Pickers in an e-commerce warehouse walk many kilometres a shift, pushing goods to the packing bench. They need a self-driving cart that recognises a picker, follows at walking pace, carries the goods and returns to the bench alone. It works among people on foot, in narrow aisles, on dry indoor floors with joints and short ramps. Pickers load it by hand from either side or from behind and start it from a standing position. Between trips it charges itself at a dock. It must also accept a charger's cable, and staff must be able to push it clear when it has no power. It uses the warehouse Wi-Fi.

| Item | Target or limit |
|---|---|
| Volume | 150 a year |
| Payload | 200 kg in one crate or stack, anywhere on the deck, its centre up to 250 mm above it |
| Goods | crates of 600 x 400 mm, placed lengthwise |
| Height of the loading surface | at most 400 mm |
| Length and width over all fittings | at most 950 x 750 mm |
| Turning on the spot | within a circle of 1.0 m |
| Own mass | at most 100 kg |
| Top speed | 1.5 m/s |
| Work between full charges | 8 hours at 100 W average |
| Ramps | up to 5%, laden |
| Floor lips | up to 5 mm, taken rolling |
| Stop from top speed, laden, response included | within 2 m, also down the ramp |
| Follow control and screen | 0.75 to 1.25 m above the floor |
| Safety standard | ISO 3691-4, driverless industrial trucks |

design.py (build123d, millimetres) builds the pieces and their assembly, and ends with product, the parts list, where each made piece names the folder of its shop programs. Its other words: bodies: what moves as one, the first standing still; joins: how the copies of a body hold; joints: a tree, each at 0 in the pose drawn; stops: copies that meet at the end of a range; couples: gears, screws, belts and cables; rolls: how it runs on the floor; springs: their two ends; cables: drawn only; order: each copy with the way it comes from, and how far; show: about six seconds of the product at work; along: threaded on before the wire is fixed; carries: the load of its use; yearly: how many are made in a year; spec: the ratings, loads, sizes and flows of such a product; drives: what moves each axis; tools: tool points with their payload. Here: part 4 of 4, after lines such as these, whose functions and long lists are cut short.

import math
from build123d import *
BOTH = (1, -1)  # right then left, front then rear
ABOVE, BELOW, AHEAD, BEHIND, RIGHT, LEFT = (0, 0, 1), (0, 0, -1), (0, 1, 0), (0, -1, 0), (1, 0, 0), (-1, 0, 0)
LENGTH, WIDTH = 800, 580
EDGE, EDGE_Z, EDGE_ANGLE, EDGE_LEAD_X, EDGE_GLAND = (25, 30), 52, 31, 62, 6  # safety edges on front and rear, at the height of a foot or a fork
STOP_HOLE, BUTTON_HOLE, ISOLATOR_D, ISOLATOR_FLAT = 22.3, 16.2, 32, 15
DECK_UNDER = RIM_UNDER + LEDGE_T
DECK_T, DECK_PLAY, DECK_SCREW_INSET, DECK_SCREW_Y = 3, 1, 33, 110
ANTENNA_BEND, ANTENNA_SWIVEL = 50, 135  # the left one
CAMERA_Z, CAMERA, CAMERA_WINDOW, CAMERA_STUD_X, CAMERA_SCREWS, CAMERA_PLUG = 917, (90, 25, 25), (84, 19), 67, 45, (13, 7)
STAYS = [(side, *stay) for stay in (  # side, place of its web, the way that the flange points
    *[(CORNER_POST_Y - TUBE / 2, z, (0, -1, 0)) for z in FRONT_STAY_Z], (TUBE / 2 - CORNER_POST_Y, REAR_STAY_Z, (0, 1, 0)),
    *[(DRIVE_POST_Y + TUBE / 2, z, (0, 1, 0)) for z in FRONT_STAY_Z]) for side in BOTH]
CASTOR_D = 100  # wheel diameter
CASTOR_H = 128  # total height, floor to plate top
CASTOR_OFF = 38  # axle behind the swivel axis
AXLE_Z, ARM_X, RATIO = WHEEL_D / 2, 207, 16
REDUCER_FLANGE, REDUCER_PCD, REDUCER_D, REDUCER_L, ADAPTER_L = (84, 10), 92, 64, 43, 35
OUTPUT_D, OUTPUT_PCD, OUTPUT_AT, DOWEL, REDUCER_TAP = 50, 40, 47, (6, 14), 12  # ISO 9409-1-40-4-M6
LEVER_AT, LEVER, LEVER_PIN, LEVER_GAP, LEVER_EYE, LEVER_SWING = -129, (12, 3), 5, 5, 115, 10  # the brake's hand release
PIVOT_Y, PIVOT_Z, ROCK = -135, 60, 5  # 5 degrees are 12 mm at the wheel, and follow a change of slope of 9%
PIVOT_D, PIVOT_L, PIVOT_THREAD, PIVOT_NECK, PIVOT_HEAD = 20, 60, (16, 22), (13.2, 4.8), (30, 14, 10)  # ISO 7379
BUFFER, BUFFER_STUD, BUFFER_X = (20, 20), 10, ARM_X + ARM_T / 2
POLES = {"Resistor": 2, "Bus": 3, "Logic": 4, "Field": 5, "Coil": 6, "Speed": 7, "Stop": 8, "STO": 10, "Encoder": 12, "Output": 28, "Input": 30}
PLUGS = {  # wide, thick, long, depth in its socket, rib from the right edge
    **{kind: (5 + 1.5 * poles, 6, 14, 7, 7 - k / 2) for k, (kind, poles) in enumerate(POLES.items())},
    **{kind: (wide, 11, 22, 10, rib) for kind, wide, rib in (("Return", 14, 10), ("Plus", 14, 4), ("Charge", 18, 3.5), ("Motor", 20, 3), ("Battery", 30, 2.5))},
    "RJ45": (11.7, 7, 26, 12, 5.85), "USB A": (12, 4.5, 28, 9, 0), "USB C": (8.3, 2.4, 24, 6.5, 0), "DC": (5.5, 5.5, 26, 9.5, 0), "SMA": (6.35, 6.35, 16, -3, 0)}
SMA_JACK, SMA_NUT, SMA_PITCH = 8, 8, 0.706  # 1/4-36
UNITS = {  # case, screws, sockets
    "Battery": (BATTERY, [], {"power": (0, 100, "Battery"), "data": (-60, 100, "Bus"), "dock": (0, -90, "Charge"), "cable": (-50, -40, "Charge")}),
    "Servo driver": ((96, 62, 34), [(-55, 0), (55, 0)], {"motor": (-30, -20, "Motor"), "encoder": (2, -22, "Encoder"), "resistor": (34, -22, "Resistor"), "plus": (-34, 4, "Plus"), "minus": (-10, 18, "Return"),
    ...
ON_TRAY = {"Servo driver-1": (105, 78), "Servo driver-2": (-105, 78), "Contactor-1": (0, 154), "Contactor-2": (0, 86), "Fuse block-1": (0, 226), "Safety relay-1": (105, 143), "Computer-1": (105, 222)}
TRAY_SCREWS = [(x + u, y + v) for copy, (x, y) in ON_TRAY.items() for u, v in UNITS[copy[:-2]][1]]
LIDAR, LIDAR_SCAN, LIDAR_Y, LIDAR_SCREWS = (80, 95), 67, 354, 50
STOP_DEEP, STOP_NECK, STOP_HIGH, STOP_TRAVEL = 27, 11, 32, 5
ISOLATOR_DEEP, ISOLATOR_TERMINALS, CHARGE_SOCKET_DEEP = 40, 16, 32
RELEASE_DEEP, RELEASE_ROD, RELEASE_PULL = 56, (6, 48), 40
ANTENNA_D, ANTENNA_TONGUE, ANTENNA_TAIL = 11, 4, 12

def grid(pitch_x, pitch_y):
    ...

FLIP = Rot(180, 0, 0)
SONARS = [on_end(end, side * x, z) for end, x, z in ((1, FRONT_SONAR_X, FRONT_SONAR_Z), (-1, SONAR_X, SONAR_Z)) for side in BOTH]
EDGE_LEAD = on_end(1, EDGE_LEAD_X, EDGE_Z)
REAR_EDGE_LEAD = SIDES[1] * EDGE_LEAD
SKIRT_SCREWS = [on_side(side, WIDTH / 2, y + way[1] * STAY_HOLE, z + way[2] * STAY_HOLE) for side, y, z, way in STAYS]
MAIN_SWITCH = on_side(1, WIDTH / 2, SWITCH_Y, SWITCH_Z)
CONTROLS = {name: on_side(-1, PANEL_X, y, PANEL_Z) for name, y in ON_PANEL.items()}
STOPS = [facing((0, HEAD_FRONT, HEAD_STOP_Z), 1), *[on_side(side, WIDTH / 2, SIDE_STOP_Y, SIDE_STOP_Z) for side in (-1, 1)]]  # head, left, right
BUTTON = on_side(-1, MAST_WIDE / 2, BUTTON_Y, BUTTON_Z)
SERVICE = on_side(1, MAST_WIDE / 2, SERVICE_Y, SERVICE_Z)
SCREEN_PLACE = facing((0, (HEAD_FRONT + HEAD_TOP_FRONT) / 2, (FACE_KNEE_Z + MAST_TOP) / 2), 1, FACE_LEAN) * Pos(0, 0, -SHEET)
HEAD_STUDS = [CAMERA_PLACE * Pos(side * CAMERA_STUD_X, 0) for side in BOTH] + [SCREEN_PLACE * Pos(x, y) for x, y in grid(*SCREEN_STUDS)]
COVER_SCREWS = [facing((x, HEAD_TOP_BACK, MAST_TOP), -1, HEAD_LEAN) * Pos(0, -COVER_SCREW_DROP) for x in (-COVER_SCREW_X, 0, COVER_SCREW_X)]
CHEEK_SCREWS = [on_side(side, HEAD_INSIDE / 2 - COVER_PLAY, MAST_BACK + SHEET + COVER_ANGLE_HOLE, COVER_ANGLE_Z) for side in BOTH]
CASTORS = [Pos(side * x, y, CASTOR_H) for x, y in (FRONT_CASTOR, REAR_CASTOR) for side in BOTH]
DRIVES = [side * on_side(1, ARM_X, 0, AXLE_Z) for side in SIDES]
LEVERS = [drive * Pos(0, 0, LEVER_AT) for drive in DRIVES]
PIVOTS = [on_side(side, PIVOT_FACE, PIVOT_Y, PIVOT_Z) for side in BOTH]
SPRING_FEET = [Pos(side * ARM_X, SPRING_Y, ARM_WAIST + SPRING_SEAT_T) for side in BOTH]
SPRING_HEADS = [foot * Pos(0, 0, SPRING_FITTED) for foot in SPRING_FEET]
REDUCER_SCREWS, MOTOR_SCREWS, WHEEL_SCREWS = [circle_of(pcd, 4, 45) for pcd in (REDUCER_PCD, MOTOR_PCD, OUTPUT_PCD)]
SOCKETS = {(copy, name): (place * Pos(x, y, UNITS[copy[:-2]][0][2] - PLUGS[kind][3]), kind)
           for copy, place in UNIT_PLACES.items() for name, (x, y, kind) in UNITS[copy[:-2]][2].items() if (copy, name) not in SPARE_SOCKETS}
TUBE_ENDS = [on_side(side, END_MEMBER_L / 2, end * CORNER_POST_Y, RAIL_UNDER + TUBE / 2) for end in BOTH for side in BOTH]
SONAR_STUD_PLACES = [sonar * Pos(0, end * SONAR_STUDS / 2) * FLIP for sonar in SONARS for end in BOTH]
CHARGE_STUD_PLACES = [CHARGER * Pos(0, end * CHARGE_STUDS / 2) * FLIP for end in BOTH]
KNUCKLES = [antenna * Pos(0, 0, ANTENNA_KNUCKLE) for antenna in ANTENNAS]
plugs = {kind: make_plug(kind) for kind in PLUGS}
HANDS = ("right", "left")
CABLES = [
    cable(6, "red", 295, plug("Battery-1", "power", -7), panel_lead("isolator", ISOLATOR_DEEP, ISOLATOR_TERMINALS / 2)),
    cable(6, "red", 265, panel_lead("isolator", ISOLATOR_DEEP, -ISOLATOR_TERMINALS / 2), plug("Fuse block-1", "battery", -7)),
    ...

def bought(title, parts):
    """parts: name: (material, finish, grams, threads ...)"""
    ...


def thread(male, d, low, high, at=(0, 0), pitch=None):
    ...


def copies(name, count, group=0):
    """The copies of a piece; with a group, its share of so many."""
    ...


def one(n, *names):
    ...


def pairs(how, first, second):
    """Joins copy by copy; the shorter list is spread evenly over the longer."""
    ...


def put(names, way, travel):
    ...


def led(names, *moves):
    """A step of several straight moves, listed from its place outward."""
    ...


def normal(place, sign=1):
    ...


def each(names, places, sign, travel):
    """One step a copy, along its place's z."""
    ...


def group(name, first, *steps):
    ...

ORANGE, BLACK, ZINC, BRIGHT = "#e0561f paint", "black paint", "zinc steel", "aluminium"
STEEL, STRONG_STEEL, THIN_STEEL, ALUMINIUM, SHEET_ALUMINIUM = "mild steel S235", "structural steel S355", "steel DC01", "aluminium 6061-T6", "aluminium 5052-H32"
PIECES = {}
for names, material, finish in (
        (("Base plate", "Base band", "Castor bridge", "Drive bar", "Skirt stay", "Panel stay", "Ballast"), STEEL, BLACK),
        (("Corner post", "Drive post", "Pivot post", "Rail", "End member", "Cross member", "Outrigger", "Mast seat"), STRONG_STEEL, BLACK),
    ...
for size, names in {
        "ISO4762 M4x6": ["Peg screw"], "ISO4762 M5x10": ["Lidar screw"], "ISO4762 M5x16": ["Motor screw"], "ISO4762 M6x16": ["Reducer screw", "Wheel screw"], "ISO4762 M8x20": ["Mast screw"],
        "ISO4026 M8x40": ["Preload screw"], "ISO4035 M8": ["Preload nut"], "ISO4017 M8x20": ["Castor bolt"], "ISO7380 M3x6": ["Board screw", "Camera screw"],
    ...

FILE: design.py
for title, parts in {
        "swivel castor, top plate 100 x 85, 100 x 32 polyurethane with a crowned tread, 150 kg": {
            "Castor plate": (STEEL, ZINC, 295), "Castor fork": (STEEL, ZINC, 304), "Castor wheel": ("polyurethane on nylon", "dark grey plastic", 198)},
        "shoulder screw 20 x 60, M16, ISO 7379, 12.9": {"Pivot screw": ("alloy steel 12.9", "blackened steel", 247.6, thread(True, PIVOT_THREAD[0], -PIVOT_THREAD[1], -PIVOT_NECK[1]))},
        "flanged composite bush 20 x 23 x 21.5, flange 30": {"Pivot bush": ("steel lined with PTFE", "steel", 20)},
        "rubber stop buffer 20 x 20, one stud M6 x 10": {"Buffer": ("rubber", "black rubber", 13, thread(True, 6, -BUFFER_STUD, 0))},
        "pair of wedge lock washers M8, 8.7 x 13.5 x 2.5, DIN 25201": {"Mast lock washer": ("steel", ZINC, 1.6)},
        "planetary wheel reducer, size 64, two stages, 16:1, 40 N m, 300 kg wheel load on its own bearing, output ISO 9409-1-40-4-M6, greased and sealed": {
            "Reducer housing": ("steel", "blackened steel", 1100, *[thread(False, 6, -REDUCER_FLANGE[1], 0, at) for at in REDUCER_SCREWS], *[thread(False, 5, -ADAPTER_L, REDUCER_TAP - ADAPTER_L, at) for at in MOTOR_SCREWS]),
            "Reducer output": ("steel", "steel", 500, *[thread(False, 6, OUTPUT_AT - REDUCER_TAP, OUTPUT_AT, at) for at in WHEEL_SCREWS]), "Reducer input": ("steel", "steel", 130)},
        "brushless servo motor 24 V 400 W, 1.27 N m, 3000 rpm, frame 60, IP65, with safety sin/cos encoder, spring-applied holding brake 1.3 N m 24 V 7 W and hand release": {
            "Motor case": ("aluminium", "black paint", 1350), "Motor shaft": ("steel", "steel", 300), "Brake lever": ("steel", ZINC, 60)},
        "drive wheel 160 x 50, polyurethane cast on an aluminium hub and ground, 400 kg, for ISO 9409-1-40-4-M6": {"Wheel hub": ("aluminium", BRIGHT, 620), "Tyre": ("polyurethane", "dark grey plastic", 400)},
        "LiFePO4 battery 25.6 V 40 Ah with BMS protection, fuse, thermistor, CAN and two diode charge ports": {"Battery": ("LiFePO4 cells in a steel case", "blue paint", 10500)},
        "brushless servo driver 24 V, 20 A rated, 40 A peak, CANopen, two-channel safe torque off, quick-stop and current-limit inputs, encoder pass-through, brake chopper": {"Servo driver": ("aluminium", "black paint", 260)},
        "DC contactor 100 A with mirror contact, coil 24 V 2 W": {"Contactor": ("PA6", "grey plastic", 300)},
        "aluminium-clad resistor 3.3 ohm 50 W, with its lead": {"Resistor": ("aluminium", BRIGHT, 50)},
        "fuse block 32 V with return bar, 50 A and 5 A fuses": {"Fuse block": ("PA6", "black plastic", 140)},
        "configurable safety relay 24 V 5 W with speed monitor for two sin/cos encoders (SS1, SLS, SDI), eight two-channel inputs, six safe and eight signal outputs, contactor monitoring, monitored reset": {
            "Safety relay": ("PA6", "yellow plastic", 300)},
        "fanless computer 12 V 20 W with Wi-Fi": {
            "Computer": ("aluminium", "dark grey paint", 700, *[thread(True, PLUGS["SMA"][0], UNITS["Computer"][0][2], UNITS["Computer"][0][2] + SMA_JACK, (x, y), SMA_PITCH)
                                                                for x, y, kind in UNITS["Computer"][2].values() if kind == "SMA"])},
        **{f"coded latching plug with cable grip, {poles} poles, 9 A": {f"{kind} plug": ("PA6", "white plastic", 1 + poles / 4)} for kind, poles in POLES.items()},
        **{f"coded latching power plug with cable grip, {rating}": {f"{kind} plug": ("PA6", f"{colour} plastic", grams)} for kind, rating, colour, grams in (
            ("Plus", "one pole, 80 A, code A", "red", 9), ("Return", "one pole, 80 A, code B", "black", 9), ("Charge", "two poles, 30 A", "yellow", 10),
            ("Motor", "three poles, 45 A", "orange", 12), ("Battery", "two poles, 80 A", "grey", 20))},
        **{f"{title}, moulded on its lead": {f"{kind} plug": ("PVC", "black plastic", 4)} for kind, title in (
            ("RJ45", "RJ45 plug, IEC 60603-7"), ("USB A", "USB 3 type A plug"), ("USB C", "USB type C plug, video and touch"), ("DC", "DC barrel plug 5.5 x 2.5, 12 V 5 A"))},
        "SMA plug 1/4-36, crimped on its lead": {"SMA plug": ("brass", "brass", 3, thread(False, PLUGS["SMA"][0], 0, SMA_JACK + PLUGS["SMA"][3], pitch=SMA_PITCH))},
        "safety laser scanner 24 V 4 W, type 3, IP65, four switched sets of protective (to 3 m) and warning fields, two safety outputs, Ethernet": {
            "Lidar": ("aluminium", "black plastic", 700, *[thread(False, 5, 0, 9, at) for at in grid(LIDAR_SCREWS, LIDAR_SCREWS)])},
        "self-adhesive safety edge 25 x 30, four-wire, 24 V 3 mA": {"Safety edge": ("rubber EPDM", "black rubber", 220)},
        "time-of-flight distance sensor, 10 mm barrel, 27 degree cone, to 2 m, pulse output, 5 V 20 mA": {"Dock sensor": ("PC", "black plastic", 5)},
        "depth camera 5 V 3.5 W, USB 3": {"Camera": ("aluminium", "black plastic", 72, *[thread(False, 3, -CAMERA[2], 6 - CAMERA[2], (side * CAMERA_SCREWS / 2, 0)) for side in BOTH])},
        "touch screen 7 inch, 12 V 4 W": {"Screen": ("glass", "black plastic", 290)},
        "ultrasonic distance sensor 40 kHz, 5 V 15 mA": {"Sonar": ("FR4", "black plastic", 14)},
        "latching emergency stop button, short body, for a 22.3 hole, 40 mm head, 2 NC": {
            "Stop button": ("PA6", "yellow plastic", 14, thread(True, 22, -STOP_NECK, 0, pitch=1.5)), "Stop button head": ("PA6", "red plastic", 14),
            "Stop button nut": ("PA6", "grey plastic", 4, thread(False, 22, 0, 6, pitch=1.5)), "Stop button contacts": ("PA6", "grey plastic", 28)},
        "rotary main switch 32 V 10 A, off and on, M16 bush with locating peg": {"Main switch": ("PA6", "black plastic", 35, thread(True, 16, 0, 14, pitch=1)), "Switch spindle": ("steel", "steel", 12)},
        "collar nut M16 x 1 for a rotary switch": {"Switch collar": ("aluminium", "chrome", 40, thread(False, 16, 0, 14, pitch=1))},
        "push-on bar knob 54 mm for an 8 mm flatted spindle": {"Switch knob": ("PA6", "black plastic", 40)},
        "panel push button 16 mm, black, 1 NO, 24 V 2 A": {"Follow button": ("brass", "black paint", 16, thread(True, 16, -15, 0, pitch=1)), "Follow button cap": ("PA6", "black plastic", 3)},
        "panel push button 16 mm, blue, 1 NO, 24 V 2 A": {"Reset button": ("brass", "black paint", 16, thread(True, 16, -15, 0, pitch=1)), "Reset button cap": ("PA6", "blue plastic", 3)},
        "battery isolator switch 48 V 100 A, off and on, M32 bush with flats": {
            "Isolator": ("PA6", "black plastic", 110, thread(True, ISOLATOR_D, -ISOLATOR_DEEP, 0, pitch=1.5)), "Isolator handle": ("PA6", "red plastic", 15)},
        "panel nut M32 x 1.5": {"Isolator nut": ("PA6", "black plastic", 3, thread(False, ISOLATOR_D, 0, 5, pitch=1.5))},
        "charging socket, three poles, 32 V 20 A, M22": {"Charge socket": ("PA6", "black plastic", 25, thread(True, 22, -CHARGE_SOCKET_DEEP, 0, pitch=1.5))},
        "panel nut M22 x 1.5": {"Charge socket nut": ("brass", "nickel", 8, thread(False, 22, 0, 4, pitch=1.5))},
        "locking pull knob for a Bowden cable, 40 mm stroke, M16, with a positively opened switch, 2 NC, 24 V 1 A": {
            "Release bush": ("brass", "nickel", 60, thread(True, 16, -15, 0, pitch=1)), "Release knob": ("steel with PA6", "yellow plastic", 25)},
        "USB panel socket, M16": {"Service socket": ("PA6", "black plastic", 10, thread(True, 16, -15, 0, pitch=1))},
        "panel nut M16 x 1": {"Panel nut": ("brass", "nickel", 3, thread(False, 16, 0, 3, pitch=1))},
        "Wi-Fi whip antenna 5 dBi with friction knuckle, on an SMA bulkhead socket": {
            "Antenna base": ("brass in TPE", "black plastic", 10, thread(True, 6.35, -ANTENNA_TAIL, 0, pitch=SMA_PITCH)), "Antenna whip": ("copper wire in ABS", "black plastic", 12)},
        "SMA bulkhead nut 1/4-36": {"Antenna nut": ("brass", "brass", 0.4, thread(False, 6.35, 0, 2, pitch=SMA_PITCH))},
        "weld stud M3 x 20, ISO 13918 PT, steel 4.8, copper plated": {"Weld stud": (STEEL, "copper", 0.96, thread(True, 3, 2, 20))},
        "ribbed plug for square tube 25 x 25 x 2": {"Tube plug": ("HDPE", "black plastic", 3.5)},
        "oblong rubber grommet for a slot 106 x 30": {"Grommet": ("rubber", "black rubber", 13)},
        "self-adhesive cable clip for four cables to 4 mm": {"Cable clip": ("PA6", "white plastic", 1.2)},
        "ring terminal 6 mm2, M4": {"Cable lug": ("copper", "tin", 2.5)}}.items():
    PIECES |= bought(title, parts)

PLUG_COPIES = {kind: [(f"{kind} plug-{k + 1}", copy) for k, copy in enumerate(copy for (copy, _), (_, its) in SOCKETS.items() if its == kind)] for kind in PLUGS}
MIDDLE_POSTS = copies("Drive post", 2) + copies("Pivot post", 2)
STAY_POSTS = [*copies("Corner post", 2), *copies("Corner post", 4), *copies("Drive post", 2), *copies("Drive post", 2)]
OUTRIGGER_TUBES = [*copies("Rail", 2), *copies("Rail", 2), "End member-1", "End member-1", "End member-2", "End member-2"]
STUD_SKIRTS = 4 * ["Front skirt-1"] + 6 * ["Rear skirt-1"]
MAST_WALLS, CHEEKS, CAP_BOWS = ["Mast front-1", "Mast back-1"], ["Right cheek-1", "Left cheek-1"], ["Front rim cap-1", "Rear rim cap-1"]

JOINS = [
    # frame and rockers: MIG; the jig holds both pivot blocks on one mandrel
    *pairs("weld", copies("Base band", 2) + copies("Castor bridge", 4) + copies("Pivot block", 2) + copies("Drive post", 2), ["Base plate-1"]),
    *pairs("weld", copies("Corner post", 4), copies("Castor bridge", 4)), *pairs("weld", copies("Pivot post", 2), copies("Pivot block", 2)),
    *pairs("weld", copies("Corner post", 4), copies("End member", 2)), *pairs("weld", MIDDLE_POSTS, 2 * copies("Rail", 2)),
    *pairs("weld", 2 * copies("Rail", 2), copies("End member", 2)), *pairs("weld", 2 * copies("Rail", 2), copies("Cross member", 2)),
    *pairs("weld", copies("Outrigger", 8), OUTRIGGER_TUBES), ["Mast seat-1", "End member-1", "weld"],
    *pairs("weld", MIDDLE_POSTS, 2 * copies("Drive bar", 2)), *pairs("weld", copies("Skirt stay", 10), STAY_POSTS), *pairs("weld", copies("Castor bridge", 2), ["Lidar shroud-1"]),
    *pairs("weld", copies("Panel stay", 2), MIDDLE_POSTS[1::2]), *pairs("weld", copies("Panel stay", 2), ["Side panel-1"]),
    *pairs("weld", copies("Pivot boss", 2) + copies("Spring seat", 2), 2 * copies("Rocker arm", 2)),
    # mast and rim: TIG, dressed flush; cover angles: spot welds; studs: capacitor discharge
    *pairs("weld", MAST_WALLS + copies("Mast side", 2), ["Mast foot-1"]), *pairs("weld", 2 * copies("Mast side", 2), MAST_WALLS), *pairs("weld", CHEEKS, copies("Mast side", 2)),
    *pairs("weld", CHEEKS + ["Mast front-1"], ["Head face-1"]), *pairs("weld", copies("Cover angle", 2), ["Head cover-1"]),
    *pairs("weld", 2 * copies("Rim cap", 2), CAP_BOWS), *pairs("weld", copies("Rim cap", 2) + CAP_BOWS + ["Rim lip-1"], ["Rim band-1"]), *pairs("weld", STUD_SKIRTS, copies("Weld stud", 10)),
    *pairs("press", copies("Tray nut", len(TRAY_SCREWS)) + copies("Standoff", 8), ["Electronics tray-1"]), *pairs("press", copies("Bracket nut", 2), ["Lidar bracket-1"]),
    *pairs("press", copies("Mast nut", 4), ["Mast back-1"]), *pairs("press", copies("Head nut", 5), 3 * ["Head face-1"] + copies("Cover angle", 2)), *pairs("press", copies("Head stud", 6), ["Head face-1"]),
    *pairs("press", copies("Pivot bush", 4), copies("Pivot boss", 2)), *pairs("press", copies("Dowel", 2), copies("Wheel hub", 2)), ["Switch knob-1", "Switch spindle-1", "press"],
    ["Battery pad-1", "Battery strap-1", "glue"], *pairs("glue", copies("Mast side", 2) + ["Mast back-1"], ["Cable comb-1"]),
    ["Safety edge-1", "Front skirt-1", "glue"], ["Safety edge-2", "Rear skirt-1", "glue"], *pairs("glue", copies("Dock sensor", 2), ["Charge block-1"]),
    *pairs("press", copies("Tube plug", 4), copies("End member", 2)), ["Grommet-1", "Mast seat-1", "press"], *pairs("glue", copies("Cable clip", 3), ["Corner post-4", "Pivot post-2", "Drive post-2"]),
    *[[name, unit, "press"] for kind in PLUGS if kind != "SMA" for name, unit in PLUG_COPIES[kind]],  # the coded ones also latch, which isn't drawn
]

BODIES, JOINTS, STOP_PAIRS, COUPLES, SPRINGS = {"chassis": ["Base plate-1"]}, [], [], [], []


def joint(name, kind, on, place, parts, **more):
    """A body of these parts, which moves along or about the z of a place."""
    BODIES[name] = parts
    JOINTS.append({"name": name, "type": kind, "on": on, "moves": name, "at": list(place.position), "axis": normal(place), **more})


for n, hand in enumerate(HANDS):
    axle = DRIVES[n] * Rot(0, 180 * (1 - n), 0)  # both wheels turn about -x, which rolls the cart ahead
    joint(f"{hand} rocker", "hinge", "chassis", PIVOTS[n] * Rot(0, 180 * n, 0), [
        *one(n, "Rocker arm", "Pivot boss", "Spring seat", "Reducer housing", "Motor case"),
        *[copy for name, count in (("Pivot bush", 2), ("Reducer screw", 4), ("Motor screw", 4)) for copy in copies(name, count, n)]], range=[-ROCK, ROCK])
    joint(f"{hand} wheel", "hinge", f"{hand} rocker", axle, [*one(n, "Reducer output", "Dowel", "Wheel hub", "Tyre"), *copies("Wheel screw", 4, n)])
    joint(f"{hand} rotor", "hinge", f"{hand} rocker", axle, one(n, "Motor shaft", "Reducer input"))
    joint(f"{hand} brake lever", "hinge", f"{hand} rocker", LEVERS[n] * Rot(0, -90, 0), one(n, "Brake lever"), range=[0, LEVER_SWING])
    STOP_PAIRS += [{"joint": f"{hand} rocker", "at": ROCK, "between": one(n, "Rocker arm", "Buffer")}, {"joint": f"{hand} rocker", "at": -ROCK, "between": one(n, "Rocker arm") + one(n + 2, "Buffer")}]
    SPRINGS.append({"copy": f"Drive spring-{n + 1}", "from": ["chassis", list(SPRING_HEADS[n].position)], "to": [f"{hand} rocker", list(SPRING_FEET[n].position)]})
    COUPLES.append({"follows": f"{hand} rotor", "drive": f"{hand} wheel", "ratio": RATIO, "between": one(n, "Reducer input", "Reducer output"), "unit": True})
    joint(f"{hand} antenna", "hinge", "chassis", KNUCKLES[n] * Rot(-90, 0, 0), one(n, "Antenna whip"), range=[-n * ANTENNA_BEND, 90 - n * ANTENNA_BEND], holds_by=one(n, "Antenna whip", "Antenna base"))
CORNERS = [f"{end} {hand}" for end in ("front", "rear") for hand in HANDS]
for n, corner in enumerate(CORNERS):
    joint(f"{corner} swivel", "hinge", "chassis", CASTORS[n], one(n, "Castor fork"))
    joint(f"{corner} castor", "hinge", f"{corner} swivel", CASTORS[n] * Pos(0, -CASTOR_OFF, CASTOR_D / 2 - CASTOR_H) * Rot(0, -90, 0), one(n, "Castor wheel"))
for n, name in enumerate(("head stop", "left stop", "right stop")):
    joint(name, "slide", "chassis", STOPS[n] * FLIP, one(n, "Stop button head"), range=[0, STOP_TRAVEL])
joint("follow button", "slide", "chassis", BUTTON * FLIP, ["Follow button cap-1"], range=[0, 2.5])
joint("reset button", "slide", "chassis", CONTROLS["reset"] * FLIP, ["Reset button cap-1"], range=[0, 2.5])
joint("main switch", "hinge", "chassis", MAIN_SWITCH, ["Switch spindle-1", "Switch knob-1"], range=[0, 90])
joint("isolator", "hinge", "chassis", CONTROLS["isolator"], ["Isolator handle-1"], range=[0, 90])
joint("brake release", "slide", "chassis", CONTROLS["release"], ["Release knob-1"], range=[0, RELEASE_PULL], holds_by=["Release knob-1", "Release bush-1"])
COUPLES += [{"follows": f"{hand} brake lever", "drive": "brake release", "ratio": LEVER_SWING / RELEASE_PULL, "cable": True} for hand in HANDS]


def frame_steps():
    top = group("top frame", "End member-1", put(copies("Rail", 2), BEHIND, 30), put(copies("Cross member", 2), ABOVE, 30), put("End member-2", BEHIND, 30),
                put(copies("Outrigger", 8), ABOVE, 30), put("Mast seat-1", BELOW, 30))
    return [{"put": ["Base plate-1"]}, put(copies("Base band", 2), ABOVE, 30), put(copies("Castor bridge", 4) + copies("Pivot block", 2), ABOVE, 30),
            put(copies("Corner post", 4) + MIDDLE_POSTS, ABOVE, 150), put("Drive bar-1", RIGHT, 50), put("Drive bar-2", LEFT, 50),
            *[put(name, (side, 0, 0), 120) for name, (side, *_) in zip(copies("Skirt stay", 10), STAYS)], put(copies("Panel stay", 2), LEFT, 90), put("Side panel-1", LEFT, 45), put("Lidar shroud-1", AHEAD, 110),
            top, put("@top frame", ABOVE, 40), *each(copies("Tube plug", 4), TUBE_ENDS, 1, 20), put(copies("Cable clip", 3), RIGHT, 20), put(copies("Buffer", 2), BELOW, 20), put(copies("Buffer", 2, 1), ABOVE, 20)]


def drive_steps(n):
    """The bare rocker and its free spring go in from the side. Motor and reducer come from above as one. The wheel takes its dowel on the press, and comes from outside."""
    out, inward, hand = Vector(normal(DRIVES[n])), Vector(normal(DRIVES[n], -1)), HANDS[n]

    def its(name, count=1):
        return copies(name, count, n)

    return [
        group(f"{hand} rocker", its("Rocker arm"), put(its("Pivot boss"), out, 50), put(its("Spring seat"), ABOVE, 20), put(its("Pivot bush", 2)[0], inward, 25), put(its("Pivot bush", 2)[1], out, 25)),
        led(f"@{hand} rocker", out * 20, (0, 0, 10), out * 150), put(its("Pivot screw"), out, 100),
        group(f"{hand} spring", its("Drive spring"), put(its("Spring cap"), ABOVE, 10)), led(f"@{hand} spring", (0, 0, 6), out * 120), put(its("Preload screw"), ABOVE, 215), put(its("Preload nut"), ABOVE, 20),
        group(f"{hand} gearmotor", one(n, "Reducer housing", "Reducer input", "Reducer output"), put(one(n, "Motor case", "Motor shaft", "Brake lever"), inward, 35), put(its("Motor screw", 4), inward, 130)),
        led(f"@{hand} gearmotor", inward * 87, (0, 0, 330)), put(its("Reducer screw", 4), out, 90),
        group(f"{hand} wheel", one(n, "Wheel hub", "Tyre"), put(its("Dowel"), inward, 35)), put(f"@{hand} wheel", out, 80), put(its("Wheel screw", 4), out, 50)]


def electric_steps():
    def plugs(on_tray):
        return [name for kind in PLUGS for name, unit in PLUG_COPIES[kind] if (unit in ON_TRAY) == on_tray]

    return [
        group("electronics", "Electronics tray-1", put(copies("Tray nut", len(TRAY_SCREWS)), BELOW, 20), put(copies("Standoff", 8), BELOW, 30), put(list(ON_TRAY), ABOVE, 15),
              put(copies("Unit screw", len(TRAY_SCREWS)), ABOVE, 70), put(["Power board-1", "Controller board-1"], ABOVE, 60), put(copies("Board screw", 8), ABOVE, 60), put(plugs(True), ABOVE, 50)),
        put(copies("Tray pillar", 4), ABOVE, 330), put(copies("Pillar screw", 4), BELOW, 45), led("@electronics", (0, 0, 55), (0, 380, 0)), put(copies("Tray screw", 4), ABOVE, 210),
        group("lidar", "Lidar bracket-1", put(copies("Bracket nut", 2), ABOVE, 40), put("Lidar-1", ABOVE, 10), put(copies("Lidar screw", 4), BELOW, 40)),
        led("@lidar", (0, 0, 15), (0, 140, 0)), put(copies("Bracket screw", 2), BELOW, 45), put(copies("Resistor", 2), ABOVE, 330), put(copies("Resistor screw", 4), ABOVE, 330),
        group("battery", "Battery-1", put(plugs(False), ABOVE, 15)), group("strap", "Battery strap-1", put("Battery pad-1", BEHIND, 60)),
        led("Ballast-1", (0, 0, 155), (0, -360, 0)), put(copies("Ballast screw", 4), BELOW, 45),
        led("Battery tray-1", (0, 0, 155), (0, -360, 0)), led("@battery", (0, 0, 22), (0, -360, 0)), put("@strap", ABOVE, 330), put(copies("Strap screw", 4), ABOVE, 335)]


def stop_button_steps(n):
    return [put(one(n, "Stop button", "Stop button head"), normal(STOPS[n]), 20), put(one(n, "Stop button nut"), normal(STOPS[n], -1), 20), put(one(n, "Stop button contacts"), normal(STOPS[n], -1), 20)]


def panel_steps():
    return [put(["Reset button-1", "Reset button cap-1"], LEFT, 65), put("Charge socket-1", LEFT, 70), put(["Release bush-1", "Release knob-1"], LEFT, 95),
            put(["Isolator-1", "Isolator handle-1"], LEFT, 80), led("Panel nut-3", (40, 0, 0), (0, 25, 0), (0, 0, 200)), led("Charge socket nut-1", (40, 0, 0), (0, 0, 200)),
            put(["Panel nut-4", "Isolator nut-1"], RIGHT, 60)]


def mast_steps():
    inside = normal(SCREEN_PLACE, -1)
    return [
        group("mast back", "Mast back-1", put(copies("Mast nut", 4), AHEAD, 10)),
        group("head face", "Head face-1", *each(copies("Head nut", 3), COVER_SCREWS, -1, 10), *each(copies("Head stud", 6), HEAD_STUDS, 1, 15)),
        group("camera", "Camera bracket-1", put("Camera-1", AHEAD, 30), put(copies("Camera screw", 2), BEHIND, 10)),
        group("head cover", "Head cover-1", put(copies("Cover angle", 2), AHEAD, 10), *each(copies("Head nut", 5)[3:], CHEEK_SCREWS, -1, 10)),
        group("mast", "Mast foot-1", put("@mast back", ABOVE, 10), put(copies("Mast side", 2), AHEAD, 60), put("Mast front-1", AHEAD, 10), put("Right cheek-1", RIGHT, 10), put("Left cheek-1", LEFT, 10),
              put("@head face", ABOVE, 310), led("Cable comb-1", (0, 0, 12), (0, -70, 0)), led("Screen-1", Vector(inside) * 12, (0, 0, -25), (0, -130, 0)), put(copies("Screen nut", 4), inside, 20), put("@camera", BEHIND, 90), put(copies("Camera nut", 2), BEHIND, 90), *stop_button_steps(0),
              put(["Follow button-1", "Follow button cap-1"], LEFT, 35), put("Service socket-1", RIGHT, 35), *each(copies("Panel nut", 2), (BUTTON, SERVICE), -1, 30),
              *[put(one(n, "Antenna base", "Antenna whip"), ABOVE, 20) for n in (0, 1)], put(copies("Antenna nut", 2), BELOW, 15),
              put("@head cover", BEHIND, 100), *each(copies("Head cover screw", 3) + copies("Peg screw", 2), COVER_SCREWS + CHEEK_SCREWS, 1, 15)),
        put("@mast", ABOVE, 40), put(copies("Mast lock washer", 4), ABOVE, 25), put(copies("Mast screw", 4), ABOVE, 45), put("Grommet-1", BELOW, 25), put("Cable cover-1", BEHIND, 10), put(copies("Cable cover screw", 4), BEHIND, 15)]


def skirt_steps():
    def sonars(first):
        steps = []
        for n in (first, first + 1):
            inside = normal(SONARS[n], -1)
            steps += [put(one(n, "Sonar holder"), inside, 30), put(one(n, "Sonar"), inside, 30), put(copies("Sonar nut", 2, n), inside, 20)]
        return steps

    studs = each(copies("Weld stud", 10), SONAR_STUD_PLACES + CHARGE_STUD_PLACES, 1, 20)
    return [
        group("front skirt", "Front skirt-1", *studs[:4], *sonars(0), put("Safety edge-1", normal(EDGE_LEAD), 20), put(["Main switch-1", "Switch spindle-1"], LEFT, 50), put("Switch collar-1", RIGHT, 45), put("Switch knob-1", RIGHT, 25)),
        group("charger", "Charge block-1", put(copies("Charge contact", 2), BEHIND, 15), put(copies("Contact screw", 4), BEHIND, 30), put(copies("Contact post", 2), AHEAD, 20), put(copies("Cable lug", 2), AHEAD, 15), put(copies("Contact nut", 4), AHEAD, 15),
              put(copies("Dock sensor", 2), AHEAD, 20)),
        group("rear skirt", "Rear skirt-1", *studs[4:], *sonars(2), put("Safety edge-2", normal(REAR_EDGE_LEAD), 20), put("@charger", AHEAD, 30), put(copies("Charge block nut", 2), AHEAD, 20)),
        put("@front skirt", AHEAD, 260), put("@rear skirt", BEHIND, 560), *each(copies("Skirt screw", 10), SKIRT_SCREWS, 1, 30),
        group("rim", "Rim band-1", put(CAP_BOWS, ABOVE, 20), put(copies("Rim cap", 2), ABOVE, 20), put("Rim lip-1", BELOW, 30), *stop_button_steps(1), *stop_button_steps(2)), led("@rim", (0, 0, 105), (0, 120, 0), (0, 0, 950)),
        led("Deck-1", (0, 0, 8), (0, -150, 0), (0, 0, 950)), put(copies("Deck screw", 8), ABOVE, 20)]


CASTOR_STEPS = [*[put(one(n, "Castor plate", "Castor fork", "Castor wheel"), BELOW, 120) for n in range(4)], put(copies("Castor bolt", 16), BELOW, 150),
                put(copies("Castor nut", 8), ABOVE, 20), led(copies("Castor nut", 8, 1), (0, 0, 40), (0, -200, 0))]

product = {
    "name": "Person-following warehouse cart, 200 kg",
    "yearly": 150,
    "pieces": PIECES,
    "bodies": BODIES,
    "joins": JOINS,
    "joints": JOINTS,
    "stops": STOP_PAIRS,
    "couples": COUPLES,
    "springs": SPRINGS,
    "drives": [{"joint": f"{hand} wheel", "by": one(n, "Motor case", "Motor shaft"), "rated": 18, "peak": 36, "speed": 1080, "brake": True} for n, hand in enumerate(HANDS)],
    "rolls": {"along": list(AHEAD), "wheels": [*[[f"{hand} wheel", f"Tyre-{n + 1}"] for n, hand in enumerate(HANDS)], *[[f"{corner} castor", f"Castor wheel-{n + 1}"] for n, corner in enumerate(CORNERS)]]},
    "tools": [{"on": "Deck-1", "at": [0, 0, DECK_UNDER + DECK_T], "payload_kg": 200}],
    "carries": [{"on": ["Deck-1"], "newtons": 2000}],
    "cables": CABLES,
    "order": [*frame_steps(), *drive_steps(0), *drive_steps(1), *CASTOR_STEPS, *panel_steps(), *electric_steps(), *mast_steps(), *skirt_steps()],
    "show": [{"move": {"follow button": 2.5}, "seconds": 0.3}, {"move": {"follow button": 0}, "seconds": 0.3}, {"move": {"roll": 900}, "seconds": 2.5},
             {"move": {f"{corner} swivel": 180 for corner in CORNERS}, "seconds": 0.9}, {"move": {"roll": 0}, "seconds": 2.5}],
    "spec": {"size": [None, LENGTH + 2 * EDGE[0], None], "grams": 90000, "volts": 25.6, "watts": 100, "run_hours": 8},  # the mass is an estimate
}
